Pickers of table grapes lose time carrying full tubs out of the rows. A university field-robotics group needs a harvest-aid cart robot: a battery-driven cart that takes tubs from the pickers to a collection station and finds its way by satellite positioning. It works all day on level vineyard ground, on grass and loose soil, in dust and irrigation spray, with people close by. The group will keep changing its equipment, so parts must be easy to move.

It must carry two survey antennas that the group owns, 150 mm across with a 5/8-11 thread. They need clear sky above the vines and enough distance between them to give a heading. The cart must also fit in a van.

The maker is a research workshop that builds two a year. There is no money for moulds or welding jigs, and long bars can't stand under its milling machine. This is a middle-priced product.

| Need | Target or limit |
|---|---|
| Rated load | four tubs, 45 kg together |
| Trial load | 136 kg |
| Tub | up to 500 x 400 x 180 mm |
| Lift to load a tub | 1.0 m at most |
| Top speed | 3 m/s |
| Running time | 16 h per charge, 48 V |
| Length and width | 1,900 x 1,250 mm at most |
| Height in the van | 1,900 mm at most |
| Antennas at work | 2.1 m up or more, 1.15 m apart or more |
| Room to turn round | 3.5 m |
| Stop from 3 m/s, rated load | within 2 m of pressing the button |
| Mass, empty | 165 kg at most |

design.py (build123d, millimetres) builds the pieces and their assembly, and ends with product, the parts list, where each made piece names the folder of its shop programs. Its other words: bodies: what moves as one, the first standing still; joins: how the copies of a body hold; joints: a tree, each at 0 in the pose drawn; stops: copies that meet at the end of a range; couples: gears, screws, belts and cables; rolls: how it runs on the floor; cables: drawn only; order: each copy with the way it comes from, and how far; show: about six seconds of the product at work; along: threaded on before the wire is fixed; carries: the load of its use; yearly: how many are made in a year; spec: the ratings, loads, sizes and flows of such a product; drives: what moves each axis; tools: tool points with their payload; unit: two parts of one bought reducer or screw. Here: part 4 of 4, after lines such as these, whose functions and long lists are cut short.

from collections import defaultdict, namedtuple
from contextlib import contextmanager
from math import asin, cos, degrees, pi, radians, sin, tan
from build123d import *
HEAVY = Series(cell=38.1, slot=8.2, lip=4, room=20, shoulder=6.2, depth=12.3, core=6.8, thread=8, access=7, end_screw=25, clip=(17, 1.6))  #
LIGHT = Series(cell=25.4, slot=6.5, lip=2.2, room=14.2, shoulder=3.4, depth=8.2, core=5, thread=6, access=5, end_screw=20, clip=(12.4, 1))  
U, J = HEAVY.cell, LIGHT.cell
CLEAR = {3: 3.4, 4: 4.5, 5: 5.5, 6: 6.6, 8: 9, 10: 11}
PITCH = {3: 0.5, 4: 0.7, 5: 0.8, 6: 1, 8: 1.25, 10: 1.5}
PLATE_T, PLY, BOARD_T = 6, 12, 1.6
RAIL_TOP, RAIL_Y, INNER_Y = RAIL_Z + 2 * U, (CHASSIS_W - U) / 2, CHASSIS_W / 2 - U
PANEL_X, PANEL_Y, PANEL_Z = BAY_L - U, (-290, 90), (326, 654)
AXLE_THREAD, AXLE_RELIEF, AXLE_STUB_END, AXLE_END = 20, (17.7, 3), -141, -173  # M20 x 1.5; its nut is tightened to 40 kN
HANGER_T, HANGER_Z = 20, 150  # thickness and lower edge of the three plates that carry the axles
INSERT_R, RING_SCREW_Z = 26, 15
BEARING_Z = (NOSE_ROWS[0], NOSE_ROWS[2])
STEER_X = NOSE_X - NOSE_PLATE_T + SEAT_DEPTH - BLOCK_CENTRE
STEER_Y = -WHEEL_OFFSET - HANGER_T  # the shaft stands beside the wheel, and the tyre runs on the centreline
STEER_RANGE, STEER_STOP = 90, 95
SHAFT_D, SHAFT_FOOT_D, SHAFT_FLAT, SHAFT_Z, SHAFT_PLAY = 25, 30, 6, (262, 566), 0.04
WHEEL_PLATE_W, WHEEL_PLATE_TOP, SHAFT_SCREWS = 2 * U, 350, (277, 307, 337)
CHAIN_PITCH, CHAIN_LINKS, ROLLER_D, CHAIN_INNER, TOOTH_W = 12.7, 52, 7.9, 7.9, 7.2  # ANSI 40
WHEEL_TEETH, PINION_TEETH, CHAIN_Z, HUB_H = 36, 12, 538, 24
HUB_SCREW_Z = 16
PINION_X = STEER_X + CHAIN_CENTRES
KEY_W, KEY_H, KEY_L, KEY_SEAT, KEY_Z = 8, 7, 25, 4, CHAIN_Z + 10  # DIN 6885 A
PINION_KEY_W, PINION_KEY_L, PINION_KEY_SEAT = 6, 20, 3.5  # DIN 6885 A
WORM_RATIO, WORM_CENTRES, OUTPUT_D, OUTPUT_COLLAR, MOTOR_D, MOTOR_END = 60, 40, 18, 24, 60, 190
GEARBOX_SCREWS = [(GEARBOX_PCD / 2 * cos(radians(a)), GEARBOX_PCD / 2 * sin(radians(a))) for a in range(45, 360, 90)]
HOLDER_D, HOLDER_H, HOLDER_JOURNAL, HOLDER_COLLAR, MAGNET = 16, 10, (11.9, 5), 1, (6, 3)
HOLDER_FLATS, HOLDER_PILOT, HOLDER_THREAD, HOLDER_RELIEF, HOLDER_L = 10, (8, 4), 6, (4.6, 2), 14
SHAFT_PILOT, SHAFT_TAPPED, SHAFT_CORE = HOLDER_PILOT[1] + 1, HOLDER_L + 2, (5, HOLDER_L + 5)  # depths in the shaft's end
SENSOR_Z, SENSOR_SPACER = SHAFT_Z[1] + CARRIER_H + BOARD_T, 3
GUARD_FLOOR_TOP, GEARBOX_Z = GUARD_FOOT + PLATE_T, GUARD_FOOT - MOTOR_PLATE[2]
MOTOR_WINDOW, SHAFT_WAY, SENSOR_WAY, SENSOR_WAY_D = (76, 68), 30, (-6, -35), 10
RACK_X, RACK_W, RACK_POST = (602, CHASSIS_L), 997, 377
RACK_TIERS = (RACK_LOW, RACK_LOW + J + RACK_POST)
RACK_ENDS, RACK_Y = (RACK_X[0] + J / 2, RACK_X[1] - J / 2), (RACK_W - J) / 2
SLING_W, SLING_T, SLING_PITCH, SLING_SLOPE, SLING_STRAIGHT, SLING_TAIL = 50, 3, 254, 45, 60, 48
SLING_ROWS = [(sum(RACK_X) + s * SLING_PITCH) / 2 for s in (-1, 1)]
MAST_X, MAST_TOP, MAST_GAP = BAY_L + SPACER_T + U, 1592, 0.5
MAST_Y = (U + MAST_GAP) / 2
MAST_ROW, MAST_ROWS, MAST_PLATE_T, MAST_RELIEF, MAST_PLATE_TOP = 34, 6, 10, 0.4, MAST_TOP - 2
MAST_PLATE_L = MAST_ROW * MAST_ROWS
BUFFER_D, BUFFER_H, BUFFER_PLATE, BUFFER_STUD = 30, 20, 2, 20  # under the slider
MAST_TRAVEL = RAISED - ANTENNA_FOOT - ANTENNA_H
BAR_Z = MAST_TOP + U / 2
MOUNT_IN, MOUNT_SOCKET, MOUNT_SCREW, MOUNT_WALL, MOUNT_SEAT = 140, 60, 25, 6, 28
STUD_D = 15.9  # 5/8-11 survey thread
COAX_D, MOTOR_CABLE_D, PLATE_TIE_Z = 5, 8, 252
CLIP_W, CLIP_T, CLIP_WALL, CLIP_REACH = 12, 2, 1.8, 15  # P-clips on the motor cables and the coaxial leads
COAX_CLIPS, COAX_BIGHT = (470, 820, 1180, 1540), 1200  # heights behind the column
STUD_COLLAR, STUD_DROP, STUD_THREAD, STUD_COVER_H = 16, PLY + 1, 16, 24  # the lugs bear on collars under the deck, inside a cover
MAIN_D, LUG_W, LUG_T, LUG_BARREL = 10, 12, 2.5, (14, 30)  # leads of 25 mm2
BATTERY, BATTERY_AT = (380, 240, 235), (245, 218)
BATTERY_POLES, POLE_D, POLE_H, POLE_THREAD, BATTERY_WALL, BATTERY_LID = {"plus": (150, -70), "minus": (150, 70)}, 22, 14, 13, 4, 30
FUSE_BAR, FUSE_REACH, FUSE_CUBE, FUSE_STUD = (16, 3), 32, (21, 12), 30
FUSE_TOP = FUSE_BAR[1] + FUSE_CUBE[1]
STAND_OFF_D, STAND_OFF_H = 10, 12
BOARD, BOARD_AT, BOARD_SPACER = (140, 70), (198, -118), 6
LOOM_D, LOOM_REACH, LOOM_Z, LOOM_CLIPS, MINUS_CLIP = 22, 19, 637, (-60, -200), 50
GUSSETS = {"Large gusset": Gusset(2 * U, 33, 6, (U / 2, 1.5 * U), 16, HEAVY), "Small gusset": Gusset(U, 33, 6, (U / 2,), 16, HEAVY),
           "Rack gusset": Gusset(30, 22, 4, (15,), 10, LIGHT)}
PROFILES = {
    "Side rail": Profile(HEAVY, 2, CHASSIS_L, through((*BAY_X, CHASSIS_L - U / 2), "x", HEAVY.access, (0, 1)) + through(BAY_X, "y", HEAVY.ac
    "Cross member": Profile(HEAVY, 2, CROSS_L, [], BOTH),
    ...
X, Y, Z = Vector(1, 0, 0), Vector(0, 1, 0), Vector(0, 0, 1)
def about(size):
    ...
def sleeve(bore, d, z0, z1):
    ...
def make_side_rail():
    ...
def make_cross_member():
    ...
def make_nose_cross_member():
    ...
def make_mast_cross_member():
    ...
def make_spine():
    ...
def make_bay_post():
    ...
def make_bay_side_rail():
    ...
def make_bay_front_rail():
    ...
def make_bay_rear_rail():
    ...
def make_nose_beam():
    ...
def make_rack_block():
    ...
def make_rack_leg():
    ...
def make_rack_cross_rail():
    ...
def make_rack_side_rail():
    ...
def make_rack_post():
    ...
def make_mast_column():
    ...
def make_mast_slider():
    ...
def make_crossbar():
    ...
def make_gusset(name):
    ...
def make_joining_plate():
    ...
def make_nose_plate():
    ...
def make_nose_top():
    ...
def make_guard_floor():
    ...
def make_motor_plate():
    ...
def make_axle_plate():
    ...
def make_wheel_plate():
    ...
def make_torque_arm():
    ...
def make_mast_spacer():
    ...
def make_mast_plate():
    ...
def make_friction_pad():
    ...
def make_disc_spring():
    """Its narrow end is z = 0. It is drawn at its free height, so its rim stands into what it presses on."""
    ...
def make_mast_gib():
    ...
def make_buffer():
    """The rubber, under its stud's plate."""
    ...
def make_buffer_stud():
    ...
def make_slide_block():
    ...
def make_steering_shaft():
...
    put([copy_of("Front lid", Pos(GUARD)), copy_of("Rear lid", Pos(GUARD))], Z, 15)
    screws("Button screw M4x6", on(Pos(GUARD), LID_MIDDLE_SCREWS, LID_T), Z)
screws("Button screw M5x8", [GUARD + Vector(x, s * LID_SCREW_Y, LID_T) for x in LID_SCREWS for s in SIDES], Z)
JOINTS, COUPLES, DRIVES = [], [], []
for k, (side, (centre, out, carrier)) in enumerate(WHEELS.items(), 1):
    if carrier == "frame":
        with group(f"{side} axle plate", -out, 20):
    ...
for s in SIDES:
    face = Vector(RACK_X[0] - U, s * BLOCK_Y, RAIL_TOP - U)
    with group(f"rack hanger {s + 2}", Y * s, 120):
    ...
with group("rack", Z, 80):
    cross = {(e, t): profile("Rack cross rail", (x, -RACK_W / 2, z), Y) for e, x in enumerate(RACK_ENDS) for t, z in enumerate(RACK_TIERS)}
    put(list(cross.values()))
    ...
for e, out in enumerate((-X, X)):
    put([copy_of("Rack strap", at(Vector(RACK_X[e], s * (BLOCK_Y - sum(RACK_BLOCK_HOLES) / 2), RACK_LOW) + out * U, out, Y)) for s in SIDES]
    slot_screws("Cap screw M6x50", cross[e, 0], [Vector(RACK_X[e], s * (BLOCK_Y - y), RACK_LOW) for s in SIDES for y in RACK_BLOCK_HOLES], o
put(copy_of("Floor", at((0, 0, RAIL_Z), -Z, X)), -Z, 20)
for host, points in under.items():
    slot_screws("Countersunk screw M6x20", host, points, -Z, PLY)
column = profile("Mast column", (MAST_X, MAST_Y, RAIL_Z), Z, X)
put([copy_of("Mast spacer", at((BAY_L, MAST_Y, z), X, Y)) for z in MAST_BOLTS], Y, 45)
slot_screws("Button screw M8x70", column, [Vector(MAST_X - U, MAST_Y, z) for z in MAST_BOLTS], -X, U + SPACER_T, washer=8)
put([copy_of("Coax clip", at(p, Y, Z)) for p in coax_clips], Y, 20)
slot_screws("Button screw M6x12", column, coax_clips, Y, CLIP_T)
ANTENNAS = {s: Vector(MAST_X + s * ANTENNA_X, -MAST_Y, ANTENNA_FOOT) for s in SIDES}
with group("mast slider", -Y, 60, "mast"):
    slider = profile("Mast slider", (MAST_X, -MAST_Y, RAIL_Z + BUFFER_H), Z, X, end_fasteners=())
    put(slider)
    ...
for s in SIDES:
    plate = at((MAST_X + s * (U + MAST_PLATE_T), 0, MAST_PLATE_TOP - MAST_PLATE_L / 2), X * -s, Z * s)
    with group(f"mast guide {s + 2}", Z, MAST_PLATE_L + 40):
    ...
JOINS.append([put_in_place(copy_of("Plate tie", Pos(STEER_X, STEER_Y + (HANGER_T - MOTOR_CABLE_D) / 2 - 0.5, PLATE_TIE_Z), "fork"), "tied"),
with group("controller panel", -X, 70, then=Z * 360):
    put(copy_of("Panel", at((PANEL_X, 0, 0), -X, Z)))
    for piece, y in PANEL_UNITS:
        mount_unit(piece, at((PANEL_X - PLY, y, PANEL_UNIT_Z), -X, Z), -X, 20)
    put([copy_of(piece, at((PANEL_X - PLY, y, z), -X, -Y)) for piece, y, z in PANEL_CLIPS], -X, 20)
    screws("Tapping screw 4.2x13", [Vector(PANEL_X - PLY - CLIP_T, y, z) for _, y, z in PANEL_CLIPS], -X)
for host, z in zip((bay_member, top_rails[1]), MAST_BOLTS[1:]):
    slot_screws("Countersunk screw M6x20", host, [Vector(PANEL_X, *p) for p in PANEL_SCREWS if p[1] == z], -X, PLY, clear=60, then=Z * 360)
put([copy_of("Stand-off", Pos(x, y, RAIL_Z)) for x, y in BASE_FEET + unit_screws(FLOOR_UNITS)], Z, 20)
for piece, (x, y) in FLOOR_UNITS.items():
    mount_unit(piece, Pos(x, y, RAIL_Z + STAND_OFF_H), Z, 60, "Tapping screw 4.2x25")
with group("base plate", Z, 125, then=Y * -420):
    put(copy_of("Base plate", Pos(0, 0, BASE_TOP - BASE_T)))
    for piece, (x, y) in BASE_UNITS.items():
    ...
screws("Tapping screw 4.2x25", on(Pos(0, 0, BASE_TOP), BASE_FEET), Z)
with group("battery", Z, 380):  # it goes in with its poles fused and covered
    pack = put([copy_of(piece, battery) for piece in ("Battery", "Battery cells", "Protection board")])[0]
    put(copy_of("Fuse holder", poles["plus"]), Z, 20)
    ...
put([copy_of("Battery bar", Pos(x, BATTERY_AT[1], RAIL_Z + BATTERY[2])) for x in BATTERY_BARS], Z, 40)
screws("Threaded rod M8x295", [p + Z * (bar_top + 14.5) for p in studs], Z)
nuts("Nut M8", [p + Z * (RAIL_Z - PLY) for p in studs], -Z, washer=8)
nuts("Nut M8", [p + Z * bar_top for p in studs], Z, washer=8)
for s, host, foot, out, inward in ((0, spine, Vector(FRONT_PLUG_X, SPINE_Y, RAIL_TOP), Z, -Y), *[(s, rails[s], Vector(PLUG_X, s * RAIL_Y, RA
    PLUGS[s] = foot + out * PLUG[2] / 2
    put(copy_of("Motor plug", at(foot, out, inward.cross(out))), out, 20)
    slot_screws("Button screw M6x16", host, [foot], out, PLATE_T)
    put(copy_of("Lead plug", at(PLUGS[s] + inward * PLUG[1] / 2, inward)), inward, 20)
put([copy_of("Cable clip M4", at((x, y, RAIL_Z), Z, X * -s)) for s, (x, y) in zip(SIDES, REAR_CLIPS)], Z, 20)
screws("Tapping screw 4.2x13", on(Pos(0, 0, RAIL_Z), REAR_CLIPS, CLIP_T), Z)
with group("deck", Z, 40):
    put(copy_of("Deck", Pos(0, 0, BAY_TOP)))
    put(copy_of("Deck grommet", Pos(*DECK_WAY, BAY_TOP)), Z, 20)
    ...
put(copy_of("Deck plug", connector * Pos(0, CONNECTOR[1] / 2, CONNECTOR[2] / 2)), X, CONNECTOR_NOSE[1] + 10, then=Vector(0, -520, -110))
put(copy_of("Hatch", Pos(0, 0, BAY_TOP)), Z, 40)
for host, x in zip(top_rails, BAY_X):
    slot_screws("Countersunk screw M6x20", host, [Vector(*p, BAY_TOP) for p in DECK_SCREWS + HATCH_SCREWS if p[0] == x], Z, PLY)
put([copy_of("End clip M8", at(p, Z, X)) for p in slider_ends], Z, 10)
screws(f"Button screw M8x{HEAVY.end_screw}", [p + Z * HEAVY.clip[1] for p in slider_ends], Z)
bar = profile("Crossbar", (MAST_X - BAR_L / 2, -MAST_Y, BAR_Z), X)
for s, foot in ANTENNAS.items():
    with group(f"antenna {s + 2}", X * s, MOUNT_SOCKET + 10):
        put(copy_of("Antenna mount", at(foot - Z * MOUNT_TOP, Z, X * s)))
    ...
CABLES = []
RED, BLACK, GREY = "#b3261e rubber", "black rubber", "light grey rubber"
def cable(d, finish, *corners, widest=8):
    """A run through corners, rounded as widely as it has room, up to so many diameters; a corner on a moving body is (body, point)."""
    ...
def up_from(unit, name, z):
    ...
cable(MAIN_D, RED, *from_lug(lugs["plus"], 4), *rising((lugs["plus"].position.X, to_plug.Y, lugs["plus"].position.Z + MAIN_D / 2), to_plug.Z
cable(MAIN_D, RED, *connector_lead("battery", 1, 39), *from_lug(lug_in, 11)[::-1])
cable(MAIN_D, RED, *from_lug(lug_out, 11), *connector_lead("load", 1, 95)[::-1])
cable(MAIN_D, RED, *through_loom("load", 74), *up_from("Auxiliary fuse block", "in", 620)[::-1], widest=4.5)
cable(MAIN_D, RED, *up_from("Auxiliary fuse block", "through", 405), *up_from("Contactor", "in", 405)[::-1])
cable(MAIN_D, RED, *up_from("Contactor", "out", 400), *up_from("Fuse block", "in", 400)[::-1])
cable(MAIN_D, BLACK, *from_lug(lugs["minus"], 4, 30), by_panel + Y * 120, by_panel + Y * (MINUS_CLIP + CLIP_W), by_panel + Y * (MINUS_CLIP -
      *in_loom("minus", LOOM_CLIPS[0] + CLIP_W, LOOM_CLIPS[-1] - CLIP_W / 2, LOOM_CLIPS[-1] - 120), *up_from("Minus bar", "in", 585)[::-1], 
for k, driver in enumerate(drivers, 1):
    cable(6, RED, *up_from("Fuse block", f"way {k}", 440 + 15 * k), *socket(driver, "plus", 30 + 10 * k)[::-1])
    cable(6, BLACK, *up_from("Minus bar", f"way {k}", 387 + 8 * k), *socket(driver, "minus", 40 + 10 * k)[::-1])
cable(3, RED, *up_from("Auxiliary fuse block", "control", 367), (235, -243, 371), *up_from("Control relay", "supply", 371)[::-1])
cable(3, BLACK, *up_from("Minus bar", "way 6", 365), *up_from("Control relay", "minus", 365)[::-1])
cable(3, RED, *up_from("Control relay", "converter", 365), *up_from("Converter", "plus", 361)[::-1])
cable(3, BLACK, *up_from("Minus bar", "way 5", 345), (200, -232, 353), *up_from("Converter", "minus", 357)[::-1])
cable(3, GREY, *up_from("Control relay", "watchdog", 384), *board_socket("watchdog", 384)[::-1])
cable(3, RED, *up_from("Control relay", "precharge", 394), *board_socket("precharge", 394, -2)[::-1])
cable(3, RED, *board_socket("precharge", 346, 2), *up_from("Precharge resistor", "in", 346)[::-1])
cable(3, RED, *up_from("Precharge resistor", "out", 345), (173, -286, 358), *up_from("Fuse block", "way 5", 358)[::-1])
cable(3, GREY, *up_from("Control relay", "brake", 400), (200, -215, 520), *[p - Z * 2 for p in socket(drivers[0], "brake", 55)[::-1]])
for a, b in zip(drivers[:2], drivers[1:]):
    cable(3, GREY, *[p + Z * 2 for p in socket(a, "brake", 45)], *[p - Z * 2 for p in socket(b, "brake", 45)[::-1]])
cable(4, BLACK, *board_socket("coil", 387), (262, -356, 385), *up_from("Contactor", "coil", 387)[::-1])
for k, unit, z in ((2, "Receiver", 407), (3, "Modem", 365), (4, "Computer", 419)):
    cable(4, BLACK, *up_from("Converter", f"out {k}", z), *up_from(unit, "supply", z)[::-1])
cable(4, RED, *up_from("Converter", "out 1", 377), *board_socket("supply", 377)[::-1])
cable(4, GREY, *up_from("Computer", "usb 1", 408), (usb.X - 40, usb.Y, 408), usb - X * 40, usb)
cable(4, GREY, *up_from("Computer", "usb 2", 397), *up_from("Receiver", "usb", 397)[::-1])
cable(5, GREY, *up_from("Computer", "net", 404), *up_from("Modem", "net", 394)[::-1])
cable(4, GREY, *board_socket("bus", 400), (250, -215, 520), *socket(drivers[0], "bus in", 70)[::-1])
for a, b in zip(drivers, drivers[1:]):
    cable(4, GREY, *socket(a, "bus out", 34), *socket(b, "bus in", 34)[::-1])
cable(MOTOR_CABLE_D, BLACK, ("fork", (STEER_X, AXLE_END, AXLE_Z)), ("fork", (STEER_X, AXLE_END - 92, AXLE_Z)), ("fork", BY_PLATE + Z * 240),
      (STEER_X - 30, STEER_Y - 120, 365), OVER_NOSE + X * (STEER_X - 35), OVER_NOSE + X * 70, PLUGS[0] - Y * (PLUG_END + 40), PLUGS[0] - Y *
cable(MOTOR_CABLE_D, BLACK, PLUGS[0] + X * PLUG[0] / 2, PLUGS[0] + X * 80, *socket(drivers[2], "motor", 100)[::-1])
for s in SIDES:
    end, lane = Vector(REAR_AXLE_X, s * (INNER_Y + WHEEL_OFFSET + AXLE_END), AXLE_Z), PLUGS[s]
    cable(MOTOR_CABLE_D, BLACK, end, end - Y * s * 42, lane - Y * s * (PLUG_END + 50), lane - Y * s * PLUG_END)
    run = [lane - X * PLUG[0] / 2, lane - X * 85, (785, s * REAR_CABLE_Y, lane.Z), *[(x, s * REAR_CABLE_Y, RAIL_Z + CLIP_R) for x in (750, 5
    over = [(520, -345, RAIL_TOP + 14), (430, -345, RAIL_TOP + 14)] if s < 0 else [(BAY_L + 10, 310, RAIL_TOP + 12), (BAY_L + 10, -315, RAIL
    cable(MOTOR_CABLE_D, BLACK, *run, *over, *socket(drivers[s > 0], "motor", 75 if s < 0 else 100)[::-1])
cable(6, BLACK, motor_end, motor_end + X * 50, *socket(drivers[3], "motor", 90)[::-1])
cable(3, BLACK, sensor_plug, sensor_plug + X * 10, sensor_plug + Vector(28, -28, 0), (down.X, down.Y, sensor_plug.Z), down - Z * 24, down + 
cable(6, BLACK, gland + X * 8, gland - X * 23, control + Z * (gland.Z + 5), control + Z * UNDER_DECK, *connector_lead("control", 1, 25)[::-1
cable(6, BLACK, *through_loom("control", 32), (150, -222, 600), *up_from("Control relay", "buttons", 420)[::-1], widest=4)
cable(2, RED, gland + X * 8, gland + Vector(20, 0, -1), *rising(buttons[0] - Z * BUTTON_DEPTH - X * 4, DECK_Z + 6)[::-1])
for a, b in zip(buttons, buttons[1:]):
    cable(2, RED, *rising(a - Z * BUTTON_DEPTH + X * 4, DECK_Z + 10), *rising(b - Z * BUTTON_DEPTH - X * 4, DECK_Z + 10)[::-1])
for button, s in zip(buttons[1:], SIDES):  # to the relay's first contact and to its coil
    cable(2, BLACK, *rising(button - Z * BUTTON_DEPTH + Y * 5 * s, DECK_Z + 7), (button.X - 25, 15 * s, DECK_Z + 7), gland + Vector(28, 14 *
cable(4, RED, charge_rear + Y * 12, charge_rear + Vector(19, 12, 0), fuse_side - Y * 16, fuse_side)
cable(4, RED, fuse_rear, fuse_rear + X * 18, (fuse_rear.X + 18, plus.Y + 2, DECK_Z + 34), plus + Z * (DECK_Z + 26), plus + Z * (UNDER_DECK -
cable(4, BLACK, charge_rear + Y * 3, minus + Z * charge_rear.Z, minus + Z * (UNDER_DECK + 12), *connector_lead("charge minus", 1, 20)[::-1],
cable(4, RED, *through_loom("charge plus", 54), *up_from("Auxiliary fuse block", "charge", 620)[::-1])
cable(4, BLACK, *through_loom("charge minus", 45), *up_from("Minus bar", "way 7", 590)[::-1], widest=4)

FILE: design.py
# Each coaxial lead is tied to the crossbar, and hangs from it in a bight behind the column, which pays out the mast's travel and takes it in again.
# From the bight it passes over the top clip, and runs down the column in four clips.
for s, name in zip(SIDES, ("front", "rear")):
    mouth, by_bar, lane = ANTENNAS[s] + ANTENNA_SOCKET, -MAST_Y + (U + COAX_D) / 2 + 0.2, 3 * s
    free, fixed = Vector(MAST_X + 3 + lane, 86 + lane), Vector(MAST_X - U / 2 + CLIP_REACH - s * COAX_D / 2, MAST_Y + U / 2 + COAX_D + CLIP_WALL)
    back, crest = fixed + X * (42 + s * COAX_D), MAST_PLATE_TOP + lane
    mast = [mouth, (mouth.X, mouth.Y, BAR_Z), (mouth.X - s * (MOUNT_IN - 10), by_bar + 11, BAR_Z), (mouth.X - s * (MOUNT_IN + 10), by_bar, BAR_Z),
            (free.X, by_bar, BAR_Z), free + Z * BAR_Z, free + Z * (BAR_Z - 80)]
    bay = [(x, y, RAIL_TOP + 26) for x, y in ((fixed.X, fixed.Y), (fixed.X, 124 - lane), (PANEL_X - 20 + lane, 124 - lane), (PANEL_X - 20 + lane, 50 - 4 * lane))]
    cable(COAX_D, BLACK, *[("mast", p) for p in mast], free + Z * COAX_BIGHT, back + Z * COAX_BIGHT, back + Z * crest, fixed + Z * crest, *bay,
          *up_from("Receiver", name, RAIL_TOP + 26)[::-1])

# ================================================================ pieces
ALU, PROFILE_ALU, SHEET_ALU = "aluminium 6061-T6", "aluminium 6063-T6", "aluminium 5052-H32"
MADE = {
    **{name: (PROFILE_ALU, "aluminium") for name in PROFILES},
    **{name: (ALU, "aluminium") for name in ("Joining plate", "Nose plate", "Nose top", "Guard floor", "Motor plate", "Pillar", "Rack strap", "Axle plate", "Wheel plate", "Mast spacer", "Mast plate")},
    **{name: (SHEET_ALU, "aluminium") for name in ("Front lid", "Rear lid", "Lid strap", "Left lid angle", "Right lid angle", "Sensor bracket", "Base plate")},
    **{name: ("plywood", "beech") for name in ("Deck", "Hatch", "Floor", "Panel")},
    "Steering shaft": ("alloy steel 42CrMo4", "zinc steel"), "Magnet holder": ("brass C360", "brass"),
    "Torque arm": ("structural steel S355", "zinc steel"), "Sling clamp": ("mild steel S235", "black paint"), "Slide block": ("acetal (POM)", "white plastic"),
    "Sensor carrier": ("acetal (POM)", "white plastic"), "Friction pad": ("phenolic laminate", "#7a4a24 plastic"), "Mast gib": ("brass C360", "brass"),
    "Sling": ("rubber EPDM", "#565c66 rubber"),
    "Guard skirt": ("ASA", "#2a2f30 plastic"), "Battery bar": ("maple", "maple"), "Lid gasket": ("foam", "black rubber"),
    "Antenna mount": ("PA12", "#d9b4b0 plastic"), "Button box": ("ASA", "black plastic"), "Button lid": ("ASA", "white plastic"),
    "Breaker cover": ("ASA", "black plastic"), "Stud cover": ("ASA", "black plastic"), "Board hood": ("PETG", "clear"),
    "Sensor board": ("FR4", "green plastic"), "Interface board": ("FR4", "green plastic"),
}
SCREWS = {"Button screw": "ISO7380", "Cap screw": "ISO4762", "Countersunk screw": "ISO10642", "Set screw": "ISO4026", "Tapping screw": "TAPPING",
          "Hexagon bolt": "ISO4017", "Threaded rod": "ROD", "Nut": "ISO10511", "Washer": "ISO7089", "Clinch nut": "CLINCH", "Dowel": "ISO2338"}
HUB = "hub motor wheel 48 V 1 kW, 14 inch, single shaft 25 mm, planetary gearbox 5:1, N35SH"
GEARMOTOR = "brushless motor 48 V 200 W 3000 rpm with worm gearbox NMRL 040, 60:1, with slip clutch"
PACK, COMPUTER = "LiFePO4 battery 48 V 50 Ah with protection board 150 A and thermistor", "fanless computer 12 V 25 W with Bluetooth, IP65 with sealed sockets"
CONTROLLER, DRIVER = "brushless motor controller 48 V 25 A, 40 A peak, reversible, CAN, brake input, IP65", "brushless servo driver 48 V 10 A, CAN, IP65"
PILLOW_BLOCK, ANTENNA = "pillow block bearing UCP205, sealed", "GNSS survey antenna L1/L2, 5/8-11 thread, TNC"
BUFFER, MAIN_BREAKER = "rubber buffer 30 x 20 with stud M8 x 20", "DC circuit breaker 80 V 125 A, sealed, rear studs M8"
CHARGE_SOCKET = "charge socket 58 V 30 A, two poles, keyed, finger-proof, IP67 with its cap"
MOTOR_CONNECTOR, DECK_CONNECTOR = "keyed motor plug and socket, sealed, 3 x 45 A and 5 signal pins", "keyed finger-proof battery connector 80 V, 2 x 160 A, 2 x 30 A and 4 signal pins"


def thread(d, pitch, start, end, male=False):
    return {"male": male, "d": d, "pitch": pitch, "from": list(start), "to": list(end)}


def bought(name, material, finish, grams, *threads):
    return {"bought": name, "material": material, "finish": finish, "grams": grams, **({"threads": list(threads)} if threads else {})}


hub_screw = lambda d, hub_d: thread(6, 1, (0, -hub_d / 2, HUB_SCREW_Z), (0, -d / 2, HUB_SCREW_Z))
BOUGHT = {
    "Tyre": bought(HUB, "rubber NR", "black rubber", 2100), "Rim": bought(HUB, "steel", "#2b2b28 paint", 1450),
    "Hub shell": bought(HUB, "aluminium", "#262624 paint", 1450), "Hub cover": bought(HUB, "aluminium", "#262624 paint", 410),
    "Hub cap": bought(HUB, "aluminium", "aluminium", 20), "Hub cover screw": bought(HUB, "steel", "zinc steel", 3), "Hub cap screw": bought(HUB, "steel", "blackened steel", 0.7),
    "Hub axle": bought(HUB, "alloy steel 42CrMo4", "zinc steel", 730, thread(AXLE_THREAD, 1.5, (0, 0, AXLE_END), (0, 0, AXLE_STUB_END - AXLE_RELIEF[1]), True)),
    "Hub stator": bought(HUB, "electrical steel M270-35A", "steel", 1700), "Hub winding": bought(HUB, "copper", "copper", 650), "Hall board": bought(HUB, "FR4", "green plastic", 10),
    "Hub rotor": bought(HUB, "steel", "steel", 1170), "Hub magnets": bought(HUB, "steel", "chrome", 300), "Planet carrier": bought(HUB, "steel", "blackened steel", 450),
    "Planet gear": bought(HUB, "PA6", "#e8dfc0 plastic", 40), "Ring gear": bought(HUB, "steel", "steel", 220), "Axle seal": bought(HUB, "rubber NBR", "black rubber", 8),
    "Cover bearing inner ring": bought(HUB, "steel", "steel", 55), "Cover bearing outer ring": bought(HUB, "steel", "steel", 100),
    **{f"{seat} bearing {ring} ring": bought(HUB, "steel", "steel", grams) for seat in ("Shell", "Rotor") for ring, grams in (("inner", 14), ("outer", 26))},
    "Gearmotor case": bought(GEARMOTOR, "aluminium", "dark grey paint", 1900, *[thread(6, 1, (x, y, 0), (x, y, -12)) for x, y in GEARBOX_SCREWS]),
    "Gearmotor stator": bought(GEARMOTOR, "copper", "copper", 900), "Gearmotor rotor": bought(GEARMOTOR, "steel", "steel", 500),
    "Gearmotor output": bought(GEARMOTOR, "steel", "steel", 760),
    "Pillow block": bought(PILLOW_BLOCK, "cast iron", "zinc steel", 600), "Insert outer ring": bought(PILLOW_BLOCK, "steel", "steel", 110),
    "Insert inner ring": bought(PILLOW_BLOCK, "steel", "steel", 100, thread(6, 1, (-16.8, 0, RING_SCREW_Z), (-SHAFT_D / 2, 0, RING_SCREW_Z))),
    "Chain wheel": bought("sprocket ANSI 40, 36 teeth, hardened, bore 25 with keyway and two holes M6", "steel", "blackened steel", 1090, hub_screw(SHAFT_D, 50),
                          *[thread(6, 1, (x, y, -TOOTH_W / 2), (x, y, TOOTH_W / 2)) for x, y in STOP_SCREWS]),
    "Pinion": bought("sprocket ANSI 40, 12 teeth, hardened, bore 18 with keyway", "steel", "blackened steel", 200, hub_screw(OUTPUT_D, 34)),
    "Chain": bought("roller chain ANSI 40, 52 links", "steel", "steel", 410),
    "Shaft key": bought("parallel key DIN 6885 A 8x7x25", "steel", "steel", 10), "Pinion key": bought("parallel key DIN 6885 A 6x6x20", "steel", "steel", 5),
    "Axle nut M20": {"bought": "ISO10511 M20x1.5"}, "Washer M6 large": bought("large washer ISO 7093 for M6, 6.4 x 18 x 1.6", "steel", "zinc steel", 2.8),
    "Magnet": bought("encoder magnet NdFeB 6 x 3, diametrically magnetised", "steel", "chrome", 0.6),
    "Circlip": bought("circlip DIN 471 25 x 1.2", "spring steel", "blackened steel", 1.9),
    "Disc spring": {**bought("disc spring DIN 2093 C 20, 20 x 10.2 x 0.5", "spring steel", "blackened steel", 0.9), "flexible": True},
    "Buffer": bought(BUFFER, "rubber NR", "black rubber", 15), "Buffer stud": bought(BUFFER, "steel", "zinc steel", 18, thread(8, 1.25, (0, 0, 0), (0, 0, BUFFER_STUD), True)),
    "Cable gland": {"bought": "GLAND M12", "finish": "light grey plastic"}, "Gland nut": {"bought": "ISO4035 M12x1.5"},
    **{name: bought(f"T-slot nut M{d} with spring ball, {'15' if s is HEAVY else '10'} series", "steel", "zinc steel", 11 if s is HEAVY else 4, thread(d, PITCH[d], (0, 0, 0), (0, 0, -thick)))
       for name, (s, d, _, _, thick) in T_NUTS.items()},
    **{name: bought(f"T-slot gusset bracket {g.leg:.0f} x {g.leg:.0f}", "aluminium", "aluminium", grams) for (name, g), grams in zip(GUSSETS.items(), (88, 38, 14))},
    "Antenna base": bought(ANTENNA, "aluminium", "light grey paint", 220, thread(STUD_D, 2.31, (0, 0, 0), (0, 0, 20))),
    "Antenna element": bought(ANTENNA, "FR4", "copper", 150), "Antenna radome": bought(ANTENNA, "ASA", "white plastic", 50),
    "Antenna bolt": bought("hexagon bolt 5/8-11 x 1 3/4", "steel", "zinc steel", 105, thread(STUD_D, 2.31, (0, 0, 0), (0, 0, -44.5), True)),
    "Bar tie": bought("cable tie 4.8 x 200", "PA6", "black plastic", 1), "Plate tie": bought("cable tie 4.8 x 300", "PA6", "black plastic", 2),
    **{f"End clip M{s.thread}": bought(f"T-slot end fastener clip M{s.thread}", "steel", "zinc steel", grams) for s, grams in ((HEAVY, 3.4), (LIGHT, 1))},
    **{f"Cable clip M{d}": bought(f"P-clip 8 mm for M{d}", "stainless steel 304", "stainless steel", 5) for d in (4, 6)},
    "Coax clip": bought("P-clip 10 mm for M6", "stainless steel 304", "stainless steel", 6),
    "Lead clip": bought("P-clip 10 mm for M4", "PA6", "black plastic", 2), "Loom clip": bought("P-clip 22 mm for M4", "PA6", "black plastic", 3),
    "Sensor grommet": bought("grommet 10 mm for a wall of 6", "rubber EPDM", "black rubber", 1),
    "Deck grommet": bought("sealing grommet 28 mm for three leads and a wall of 12, IP65", "rubber EPDM", "black rubber", 6),
    "Board spacer": bought("nylon spacer 3.2 x 6 x 6", "PA6", "white plastic", 0.2), "Sensor spacer": bought("nylon spacer 3.2 x 6 x 3", "PA6", "white plastic", 0.1),
    "Stand-off": bought("aluminium spacer 4.5 x 10 x 12", "aluminium", "aluminium", 2),
    "Battery": bought(PACK, "ABS", "#1d1d1f plastic", 2100,
                      *[thread(8, 1.25, (x, y, BATTERY[2] + POLE_H), (x, y, BATTERY[2] + POLE_H - POLE_THREAD)) for x, y in BATTERY_POLES.values()]),
    "Fuse holder": bought("terminal fuse holder 58 V 300 A with an insulated stud M8", "copper", "zinc steel", 40,
                          thread(8, 1.25, (0, FUSE_REACH, FUSE_TOP), (0, FUSE_REACH, FUSE_STUD), True)),
    "Terminal fuse": bought("battery terminal fuse MRBF 58 V 150 A", "ceramic", "light grey plastic", 20),
    "Plus boot": bought("insulating boot for a terminal fuse holder", "rubber EPDM", "#b3261e rubber", 22),
    "Minus boot": bought("insulating boot for a battery pole of 22 mm", "rubber EPDM", "black rubber", 9),
    "Battery cells": bought(PACK, "aluminium", "#2f6fb0 plastic", 21600), "Protection board": bought(PACK, "FR4", "green plastic", 320),
    "Wheel controller": bought(CONTROLLER, "aluminium", "#232527 paint", 450), "Wheel controller board": bought(CONTROLLER, "FR4", "green plastic", 200),
    "Steering driver": bought(DRIVER, "aluminium", "#232527 paint", 250), "Steering driver board": bought(DRIVER, "FR4", "green plastic", 100),
    "Converter": bought("DC converter 48 V to 12 V 10 A with four fused outputs, potted, IP67", "aluminium", "#3b5a86 paint", 320),
    "Computer": bought(COMPUTER, "aluminium", "#232527 paint", 550), "Mainboard": bought(COMPUTER, "FR4", "green plastic", 250),
    "Receiver": bought("RTK GNSS receiver for two antennas 12 V 4 W, IP67", "aluminium", "dark grey paint", 220),
    "Modem": bought("outdoor LTE modem 12 V 4 W with built-in aerial, IP65", "ABS", "black plastic", 130),
    "Fuse block": bought("fuse block 58 V 150 A with a sealed cover, IP65, fuses 3 x 40 A, 10 A and 1 A", "PA6", "#7c1f1a plastic", 220),
    "Auxiliary fuse block": bought("feed-through fuse block 58 V 150 A with a sealed cover, IP65, fuses 30 A and 3 A", "PA6", "#7c1f1a plastic", 110),
    "Minus bar": bought("covered bus bar 58 V 150 A, seven ways", "PA6", "black plastic", 150),
    "Contactor": bought("DC contactor 48 V 150 A, sealed, coil 12 V 8 W", "PA6", "black plastic", 420),
    "Control relay": bought("relay in a sealed case, IP65, coil 48 V 25 mA with diode, three changeover contacts 60 V 3 A", "PA6", "light grey plastic", 110),
    "Precharge resistor": bought("wirewound resistor 33 ohms 50 W, potted in an aluminium case", "aluminium", "brass", 40),
    "Breaker": bought(MAIN_BREAKER, "PA6", "black plastic", 240), "Breaker gasket": bought(MAIN_BREAKER, "rubber EPDM", "black rubber", 4),
    "Breaker stud": bought(MAIN_BREAKER, "brass", "brass", 30, thread(8, 1.25, (0, 0, -STUD_DROP), (0, 0, -STUD_DROP - STUD_THREAD), True)),
    "Cable lug": bought("tubular cable lug 25 mm2 for M8", "copper", "zinc steel", 12),
    "Deck socket": bought(DECK_CONNECTOR, "PC", "light grey plastic", 170), "Deck plug": bought(DECK_CONNECTOR, "PC", "light grey plastic", 150),
    "Charge socket": bought(CHARGE_SOCKET, "PC", "black plastic", 45), "Charge cap": bought(CHARGE_SOCKET, "rubber EPDM", "black rubber", 2),
    "Charge fuse": bought("fuse holder 58 V, IP67, with fuse 25 A", "PA6", "black plastic", 30),
    "Motor plug": bought(MOTOR_CONNECTOR, "PC", "#b3261e plastic", 45), "Lead plug": bought(MOTOR_CONNECTOR, "PC", "black plastic", 15),
    **{name: bought(kind, "PA6", finish, 45, thread(22, 1, (0, 0, 0), (0, 0, -16), True)) for name, kind, finish in (
        ("Stop button", "emergency stop switch 22 mm, latching, NC, 60 V 3 A, IP65", "#c8372d plastic"),
        ("Off button", "push switch 22 mm, NC, 60 V 3 A, IP65", "black plastic"), ("Start button", "push switch 22 mm, NO, 60 V 3 A, IP65", "#1d5b45 plastic"))},
    "Button nut": bought("panel nut M22x1", "PA6", "black plastic", 3, thread(22, 1, (0, 0, 0), (0, 0, 5))),
}


MADE_THREADS = {"Magnet holder": thread(HOLDER_THREAD, PITCH[HOLDER_THREAD], (0, 0, -HOLDER_L), (0, 0, -HOLDER_PILOT[1] - HOLDER_RELIEF[1]), True),
                "Steering shaft": thread(HOLDER_THREAD, PITCH[HOLDER_THREAD], (0, 0, SHAFT_Z[1] - SHAFT_PILOT), (0, 0, SHAFT_Z[1] - SHAFT_TAPPED))}


def entry(piece):
    if piece in MADE:
        threads = {"threads": [MADE_THREADS[piece]]} if piece in MADE_THREADS else {}
        return {"folder": piece.lower().replace(" ", "_"), "material": MADE[piece][0], "finish": MADE[piece][1], **threads}
    kind, _, size = piece.rpartition(" ")
    return BOUGHT[piece] if piece in BOUGHT else {"bought": f"{SCREWS[kind]} {size}"}

def copies(piece, shape):
    return [place * shape for place in COPIES[piece]]


if __name__ == "__main__":
    assembly = Compound(children=[
        *copies("Side rail", make_side_rail()),  # Side rail
        *copies("Mast cross member", make_mast_cross_member()),  # Mast cross member
        *copies("Cross member", make_cross_member()),  # Cross member
        *copies("Nose cross member", make_nose_cross_member()),  # Nose cross member
        *copies("Spine", make_spine()),  # Spine
        *copies("Bay post", make_bay_post()),  # Bay post
        *copies("Bay front rail", make_bay_front_rail()),  # Bay front rail
        *copies("Bay rear rail", make_bay_rear_rail()),  # Bay rear rail
        *copies("Bay side rail", make_bay_side_rail()),  # Bay side rail
        *copies("Nose beam", make_nose_beam()),  # Nose beam
        *copies("Nose plate", make_nose_plate()),  # Nose plate
        *copies("Nose top", make_nose_top()),  # Nose top
        *copies("Pillar", make_pillar()),  # Pillar
        *copies("Guard floor", make_guard_floor()),  # Guard floor
        *copies("Motor plate", make_motor_plate()),  # Motor plate
        *copies("Steering shaft", make_steering_shaft()),  # Steering shaft
        *copies("Wheel plate", make_wheel_plate()),  # Wheel plate
        *copies("Torque arm", make_torque_arm()),  # Torque arm
        *copies("Magnet holder", make_magnet_holder()),  # Magnet holder
        *copies("Sensor carrier", make_sensor_carrier()),  # Sensor carrier
        *copies("Sensor bracket", make_sensor_bracket()),  # Sensor bracket
        *copies("Sensor board", make_sensor_board()),  # Sensor board
        *copies("Joining plate", make_joining_plate()),  # Joining plate
        *copies("Left lid angle", make_left_lid_angle()),  # Left lid angle
        *copies("Right lid angle", make_right_lid_angle()),  # Right lid angle
        *copies("Guard skirt", make_guard_skirt()),  # Guard skirt
        *copies("Front lid", make_front_lid()),  # Front lid
        *copies("Rear lid", make_rear_lid()),  # Rear lid
        *copies("Lid strap", make_lid_strap()),  # Lid strap
        *copies("Axle plate", make_axle_plate()),  # Axle plate
        *copies("Rack block", make_rack_block()),  # Rack block
        *copies("Rack leg", make_rack_leg()),  # Rack leg
        *copies("Rack cross rail", make_rack_cross_rail()),  # Rack cross rail
        *copies("Rack side rail", make_rack_side_rail()),  # Rack side rail
        *copies("Rack post", make_rack_post()),  # Rack post
        *copies("Rack strap", make_rack_strap()),  # Rack strap
        *copies("Sling", make_sling()),  # Sling
        *copies("Sling clamp", make_sling_clamp()),  # Sling clamp
        *copies("Floor", make_floor()),  # Floor
        *copies("Mast column", make_mast_column()),  # Mast column
        *copies("Mast spacer", make_mast_spacer()),  # Mast spacer
        *copies("Mast slider", make_mast_slider()),  # Mast slider
        *copies("Mast plate", make_mast_plate()),  # Mast plate
        *copies("Slide block", make_slide_block()),  # Slide block
        *copies("Friction pad", make_friction_pad()),  # Friction pad
        *copies("Mast gib", make_mast_gib()),  # Mast gib
        *copies("Panel", make_panel()),  # Panel
        *copies("Base plate", make_base_plate()),  # Base plate
        *copies("Interface board", make_interface_board()),  # Interface board
        *copies("Board hood", make_board_hood()),  # Board hood
        *copies("Battery bar", make_battery_bar()),  # Battery bar
        *copies("Deck", make_deck()),  # Deck
        *copies("Hatch", make_hatch()),  # Hatch
        *copies("Button box", make_button_box()),  # Button box
        *copies("Lid gasket", make_lid_gasket()),  # Lid gasket
        *copies("Button lid", make_button_lid()),  # Button lid
        *copies("Breaker cover", make_breaker_cover()),  # Breaker cover
        *copies("Stud cover", make_stud_cover()),  # Stud cover
        *copies("Crossbar", make_crossbar()),  # Crossbar
        *copies("Antenna mount", make_antenna_mount()),  # Antenna mount
        *copies("Small gusset", make_gusset("Small gusset")),  # Small gusset
        *copies("T-nut M8", make_t_nut("T-nut M8")),  # T-nut M8
        *copies("Large gusset", make_gusset("Large gusset")),  # Large gusset
        *copies("Insert inner ring", make_insert_inner_ring()),  # Insert inner ring
        *copies("Pillow block", make_pillow_block()),  # Pillow block
        *copies("Insert outer ring", make_insert_outer_ring()),  # Insert outer ring
        *copies("Gearmotor case", make_gearmotor_case()),  # Gearmotor case
        *copies("Gearmotor stator", make_gearmotor_stator()),  # Gearmotor stator
        *copies("Gearmotor output", make_gearmotor_output()),  # Gearmotor output
        *copies("Gearmotor rotor", make_gearmotor_rotor()),  # Gearmotor rotor
        *copies("Pinion key", make_key(PINION_KEY_L, PINION_KEY_W, PINION_KEY_W)),  # Pinion key
        *copies("Pinion", make_pinion()),  # Pinion
        *copies("T-nut M6", make_t_nut("T-nut M6")),  # T-nut M6
        *copies("Magnet", make_rod(MAGNET[0], 0, MAGNET[1])),  # Magnet
        *copies("Shaft key", make_key(KEY_L, KEY_W, KEY_H)),  # Shaft key
        *copies("Chain wheel", make_chain_wheel()),  # Chain wheel
        *copies("Circlip", make_circlip()),  # Circlip
        *copies("Chain", make_chain()),  # Chain
        *copies("Hub axle", make_hub_axle()),  # Hub axle
        *copies("Hub stator", make_hub_stator()),  # Hub stator
        *copies("Hub winding", make_hub_winding()),  # Hub winding
        *copies("Hall board", make_hall_board()),  # Hall board
        *copies("Planet carrier", make_planet_carrier()),  # Planet carrier
        *copies("Cover bearing inner ring", make_bearing_ring("Cover", "inner")),  # Cover bearing inner ring
        *copies("Shell bearing inner ring", make_bearing_ring("Shell", "inner")),  # Shell bearing inner ring
        *copies("Rotor bearing inner ring", make_bearing_ring("Rotor", "inner")),  # Rotor bearing inner ring
        *copies("Tyre", make_tyre()),  # Tyre
        *copies("Rim", make_rim()),  # Rim
        *copies("Hub shell", make_hub_shell()),  # Hub shell
        *copies("Hub cover", make_hub_cover()),  # Hub cover
        *copies("Hub cap", make_hub_cap()),  # Hub cap
        *copies("Ring gear", make_ring_gear()),  # Ring gear
        *copies("Axle seal", make_axle_seal()),  # Axle seal
        *copies("Cover bearing outer ring", make_bearing_ring("Cover", "outer")),  # Cover bearing outer ring
        *copies("Shell bearing outer ring", make_bearing_ring("Shell", "outer")),  # Shell bearing outer ring
        *copies("Hub rotor", make_hub_rotor()),  # Hub rotor
        *copies("Hub magnets", make_hub_magnets()),  # Hub magnets
        *copies("Rotor bearing outer ring", make_bearing_ring("Rotor", "outer")),  # Rotor bearing outer ring
        *copies("Hub cover screw", make_screw("ISO7380", 5, 16)),  # Hub cover screw
        *copies("Hub cap screw", make_screw("ISO7380", 3, 12)),  # Hub cap screw
        *copies("Planet gear", make_planet_gear()),  # Planet gear
        *copies("Axle nut M20", make_lock_nut(20, 30, 18, 24)),  # Axle nut M20
        *copies("Rack gusset", make_gusset("Rack gusset")),  # Rack gusset
        *copies("Rack T-nut", make_t_nut("Rack T-nut")),  # Rack T-nut
        *copies("Disc spring", make_disc_spring()),  # Disc spring
        *copies("Buffer", make_buffer()),  # Buffer
        *copies("Buffer stud", make_buffer_stud()),  # Buffer stud
        *copies("Plate tie", make_tie(WHEEL_PLATE_W, HANGER_T + MOTOR_CABLE_D + 1)),  # Plate tie
        *copies("Wheel controller", make_unit("Wheel controller")),  # Wheel controller
        *copies("Steering driver", make_unit("Steering driver")),  # Steering driver
        *copies("Contactor", make_unit("Contactor")),  # Contactor
        *copies("Fuse block", make_unit("Fuse block")),  # Fuse block
        *copies("Minus bar", make_unit("Minus bar")),  # Minus bar
        *copies("Auxiliary fuse block", make_unit("Auxiliary fuse block")),  # Auxiliary fuse block
        *copies("Control relay", make_unit("Control relay")),  # Control relay
        *copies("Precharge resistor", make_unit("Precharge resistor")),  # Precharge resistor
        *copies("Converter", make_unit("Converter")),  # Converter
        *copies("Computer", make_unit("Computer")),  # Computer
        *copies("Receiver", make_unit("Receiver")),  # Receiver
        *copies("Modem", make_unit("Modem")),  # Modem
        *copies("Board spacer", sleeve(3.2, 6, 0, BOARD_SPACER)),  # Board spacer
        *copies("Sensor spacer", sleeve(3.2, 6, 0, SENSOR_SPACER)),  # Sensor spacer
        *copies("Stand-off", sleeve(CLEAR[4], STAND_OFF_D, 0, STAND_OFF_H)),  # Stand-off
        *copies("Battery", make_battery()),  # Battery
        *copies("Battery cells", make_battery_cells()),  # Battery cells
        *copies("Protection board", make_protection_board()),  # Protection board
        *copies("Fuse holder", make_fuse_holder()),  # Fuse holder
        *copies("Terminal fuse", make_terminal_fuse()),  # Terminal fuse
        *copies("Plus boot", make_boot(FUSE_REACH, FUSE_TOP, FUSE_STUD)),  # Plus boot
        *copies("Minus boot", make_boot(0, 0, MAIN_D)),  # Minus boot
        *copies("Wheel controller board", make_driver_board("Wheel controller")),  # Wheel controller board
        *copies("Steering driver board", make_driver_board("Steering driver")),  # Steering driver board
        *copies("Mainboard", make_mainboard()),  # Mainboard
        *copies("Motor plug", make_motor_plug()),  # Motor plug
        *copies("Lead plug", make_lead_plug()),  # Lead plug
        *copies("Deck socket", make_deck_socket()),  # Deck socket
        *copies("Deck plug", make_deck_plug()),  # Deck plug
        *copies("Cable gland", make_gland()),  # Cable gland
        *copies("Gland nut", make_nut(12, 18, 6)),  # Gland nut
        *copies("Stop button", make_button(MUSHROOM)),  # Stop button
        *copies("Off button", make_button(FLUSH)),  # Off button
        *copies("Start button", make_button(FLUSH)),  # Start button
        *copies("Button nut", make_nut(22, 26, 5)),  # Button nut
        *copies("Breaker", make_breaker()),  # Breaker
        *copies("Breaker gasket", make_breaker_gasket()),  # Breaker gasket
        *copies("Breaker stud", make_breaker_stud()),  # Breaker stud
        *copies("Cable lug", make_cable_lug()),  # Cable lug
        *copies("Charge socket", make_charge_socket()),  # Charge socket
        *copies("Charge cap", make_charge_cap()),  # Charge cap
        *copies("Charge fuse", make_charge_fuse()),  # Charge fuse
        *copies("Antenna base", make_antenna_base()),  # Antenna base
        *copies("Antenna element", make_antenna_element()),  # Antenna element
        *copies("Antenna radome", make_antenna_radome()),  # Antenna radome
        *copies("Antenna bolt", make_bolt(STUD_D, 44.5, 23.8, 10)),  # Antenna bolt
        *copies("Bar tie", make_tie(U + COAX_D + 0.4, U)),  # Bar tie
        *copies("Button screw M4x6", make_screw("ISO7380", 4, 6)),  # Button screw M4x6
        *copies("Button screw M4x20", make_screw("ISO7380", 4, 20)),  # Button screw M4x20
        *copies("Button screw M5x8", make_screw("ISO7380", 5, 8)),  # Button screw M5x8
        *copies("Button screw M6x10", make_screw("ISO7380", 6, 10)),  # Button screw M6x10
        *copies("Button screw M6x12", make_screw("ISO7380", 6, 12)),  # Button screw M6x12
        *copies("Button screw M6x16", make_screw("ISO7380", 6, 16)),  # Button screw M6x16
        *copies("Button screw M6x20", make_screw("ISO7380", 6, 20)),  # Button screw M6x20
        *copies("Button screw M8x16", make_screw("ISO7380", 8, 16)),  # Button screw M8x16
        *copies("Button screw M8x20", make_screw("ISO7380", 8, 20)),  # Button screw M8x20
        *copies("Button screw M8x25", make_screw("ISO7380", 8, 25)),  # Button screw M8x25
        *copies("Button screw M8x30", make_screw("ISO7380", 8, 30)),  # Button screw M8x30
        *copies("Button screw M8x35", make_screw("ISO7380", 8, 35)),  # Button screw M8x35
        *copies("Button screw M8x50", make_screw("ISO7380", 8, 50)),  # Button screw M8x50
        *copies("Button screw M8x60", make_screw("ISO7380", 8, 60)),  # Button screw M8x60
        *copies("Button screw M8x70", make_screw("ISO7380", 8, 70)),  # Button screw M8x70
        *copies("Cap screw M3x16", make_screw("ISO4762", 3, 16)),  # Cap screw M3x16
        *copies("Cap screw M6x8", make_screw("ISO4762", 6, 8)),  # Cap screw M6x8
        *copies("Cap screw M6x16", make_screw("ISO4762", 6, 16)),  # Cap screw M6x16
        *copies("Cap screw M6x50", make_screw("ISO4762", 6, 50)),  # Cap screw M6x50
        *copies("Cap screw M8x12", make_screw("ISO4762", 8, 12)),  # Cap screw M8x12
        *copies("Cap screw M8x30", make_screw("ISO4762", 8, 30)),  # Cap screw M8x30
        *copies("Clinch nut M5", make_clinch_nut()),  # Clinch nut M5
        *copies("Countersunk screw M6x20", make_screw("ISO10642", 6, 20)),  # Countersunk screw M6x20
        *copies("Countersunk screw M8x25", make_screw("ISO10642", 8, 25)),  # Countersunk screw M8x25
        *copies("Dowel 6x24", make_dowel()),  # Dowel 6x24
        *copies("Hexagon bolt M10x45", make_bolt(10, 45, 16, 6.4)),  # Hexagon bolt M10x45
        *copies("Nut M10", make_lock_nut(10, 16, 8.4, 11.4)),  # Nut M10
        *copies("Nut M6", make_lock_nut(6, 10, 5.2, 7)),  # Nut M6
        *copies("Nut M8", make_lock_nut(8, 13, 6.8, 9.2)),  # Nut M8
        *copies("Set screw M6x12", make_screw("ISO4026", 6, 12)),  # Set screw M6x12
        *copies("Set screw M6x6", make_screw("ISO4026", 6, 6)),  # Set screw M6x6
        *copies("Set screw M6x8", make_screw("ISO4026", 6, 8)),  # Set screw M6x8
        *copies("Tapping screw 2.9x16", make_screw("TAPPING", 2.9, 16)),  # Tapping screw 2.9x16
        *copies("Tapping screw 4.2x13", make_screw("TAPPING", 4.2, 13)),  # Tapping screw 4.2x13
        *copies("Tapping screw 4.2x25", make_screw("TAPPING", 4.2, 25)),  # Tapping screw 4.2x25
        *copies("Tapping screw 4.2x38", make_screw("TAPPING", 4.2, 38)),  # Tapping screw 4.2x38
        *copies("Tapping screw 4.2x50", make_screw("TAPPING", 4.2, 50)),  # Tapping screw 4.2x50
        *copies("Threaded rod M8x295", make_rod(8, -295, 0)),  # Threaded rod M8x295
        *copies("Washer M10", make_washer(10)),  # Washer M10
        *copies("Washer M20", make_washer(20)),  # Washer M20
        *copies("Washer M6", make_washer(6)),  # Washer M6
        *copies("Washer M6 large", make_washer("6 large")),  # Washer M6 large
        *copies("Washer M8", make_washer(8)),  # Washer M8
        *copies("End clip M8", make_end_clip(HEAVY)),  # End clip M8
        *copies("End clip M6", make_end_clip(LIGHT)),  # End clip M6
        *copies("Cable clip M6", make_cable_clip(6, MOTOR_CABLE_D)),  # Cable clip M6
        *copies("Cable clip M4", make_cable_clip(4, MOTOR_CABLE_D)),  # Cable clip M4
        *copies("Coax clip", make_cable_clip(6, 2 * COAX_D)),  # Coax clip
        *copies("Lead clip", make_cable_clip(4, MAIN_D)),  # Lead clip
        *copies("Loom clip", make_cable_clip(4, LOOM_D, LOOM_REACH)),  # Loom clip
        *copies("Sensor grommet", make_grommet(SENSOR_WAY_D, 12, PLATE_T, [(3, (0, 0))])),  # Sensor grommet
        *copies("Deck grommet", make_deck_grommet()),  # Deck grommet
    ])

JOINTS = [
    {"name": "steer", "type": "hinge", "on": "frame", "moves": "fork", "at": [STEER_X, STEER_Y, BEARING_Z[0]], "axis": [0, 0, 1], "range": [-STEER_RANGE, STEER_RANGE]},
    {"name": "pinion", "type": "hinge", "on": "frame", "moves": "pinion", "at": [PINION_X, STEER_Y, GEARBOX_Z - 2], "axis": [0, 0, 1]},
    {"name": "worm", "type": "hinge", "on": "frame", "moves": "worm", "at": list(gearmotor.position + WORM_AT + X * 50), "axis": [1, 0, 0]},
    {"name": "mast", "type": "slide", "on": "frame", "moves": "mast", "at": [MAST_X, -MAST_Y, MAST_PLATE_TOP - MAST_PLATE_L / 2], "axis": [0, 0, 1],
     "range": [0, MAST_TRAVEL], "holds_by": ["Friction pad-1", slider]},
    *JOINTS,
]
TUBS_KG, TRIAL_KG = 45, 136
TUBS = [(z, y) for z in RACK_TIERS for y in about(RACK_Y)]

product = {
    "name": "Harvest-aid cart robot",
    "yearly": 2,
    "pieces": {piece: entry(piece) for piece in COPIES},
    "bodies": dict(BODIES),
    "joins": JOINS,
    "joints": JOINTS,
    "stops": [{"joint": "mast", "at": 0, "between": ["Buffer-1", "Floor-1"]}, {"joint": "mast", "at": MAST_TRAVEL, "between": [stop_washer, "Mast plate-1"]}],
    "couples": [{"follows": "pinion", "drive": "steer", "between": ["Pinion-1", "Chain wheel-1"], "belt": "Chain-1", "ratio": WHEEL_TEETH / PINION_TEETH},
                {"follows": "worm", "drive": "pinion", "ratio": WORM_RATIO, "between": ["Gearmotor rotor-1", "Gearmotor output-1"], "unit": True}, *COUPLES],
    # steering: 0.64 N m at 3000 rpm, through 60:1 at 55% and 3:1 at 97%; the front wheel's thrust asks 47 N m of it, and 72 at its peak.
    # A harder knock on the tyre turns the slip clutch, and the sensor on the shaft keeps the angle.
    # The controller keeps it to its range; the stop screws meet five degrees beyond.
    "drives": [{"joint": "steer", "by": ["Gearmotor stator-1", "Gearmotor rotor-1"], "rated": 61, "peak": 110, "speed": 100, "brake": False}, *DRIVES],
    "rolls": {"along": [-1, 0, 0], "wheels": [[f"{side} wheel", f"Tyre-{k}"] for k, side in enumerate(WHEELS, 1)]},
    # each tub hangs in one span of both slings of its tier
    "tools": [{"on": slings[z][0], "at": [sum(RACK_X) / 2, y, z + J / 2 - SLING_SAG], "payload_kg": TUBS_KG / len(TUBS)} for z, y in TUBS],
    "carries": [{"on": [sling for pair in slings.values() for sling in pair], "newtons": round(TRIAL_KG * 9.81)}],
    "cables": CABLES,
    "order": ORDER,
    "show": [{"move": {"mast": MAST_TRAVEL}, "seconds": 0.9}, {"move": {"roll": 1000}, "seconds": 1.2}, {"move": {"steer": STEER_RANGE}, "seconds": 0.9},
             {"move": {"steer": -STEER_RANGE}, "seconds": 1.8}, {"move": {"steer": 0}, "seconds": 0.9}, {"move": {"roll": 0}, "seconds": 1.2}],
    # watts is the mean draw at work; at their rating the three hub motors take 3.6 kW
    "spec": {"size": [1727, 1118, None], "grams": 146000, "volts": 48, "watts": 150, "run_hours": 16,
             # a quarter of the trial load, set down on a single span
             "loads": [{"on": slings[z][0], "newtons": round(TRIAL_KG * 9.81 / len(TUBS)), "way": [0, 0, -1], "at": [SLING_ROWS[0], -RACK_Y / 2, z + J / 2 - SLING_SAG + SLING_T]}
                       for z in RACK_TIERS]},
}
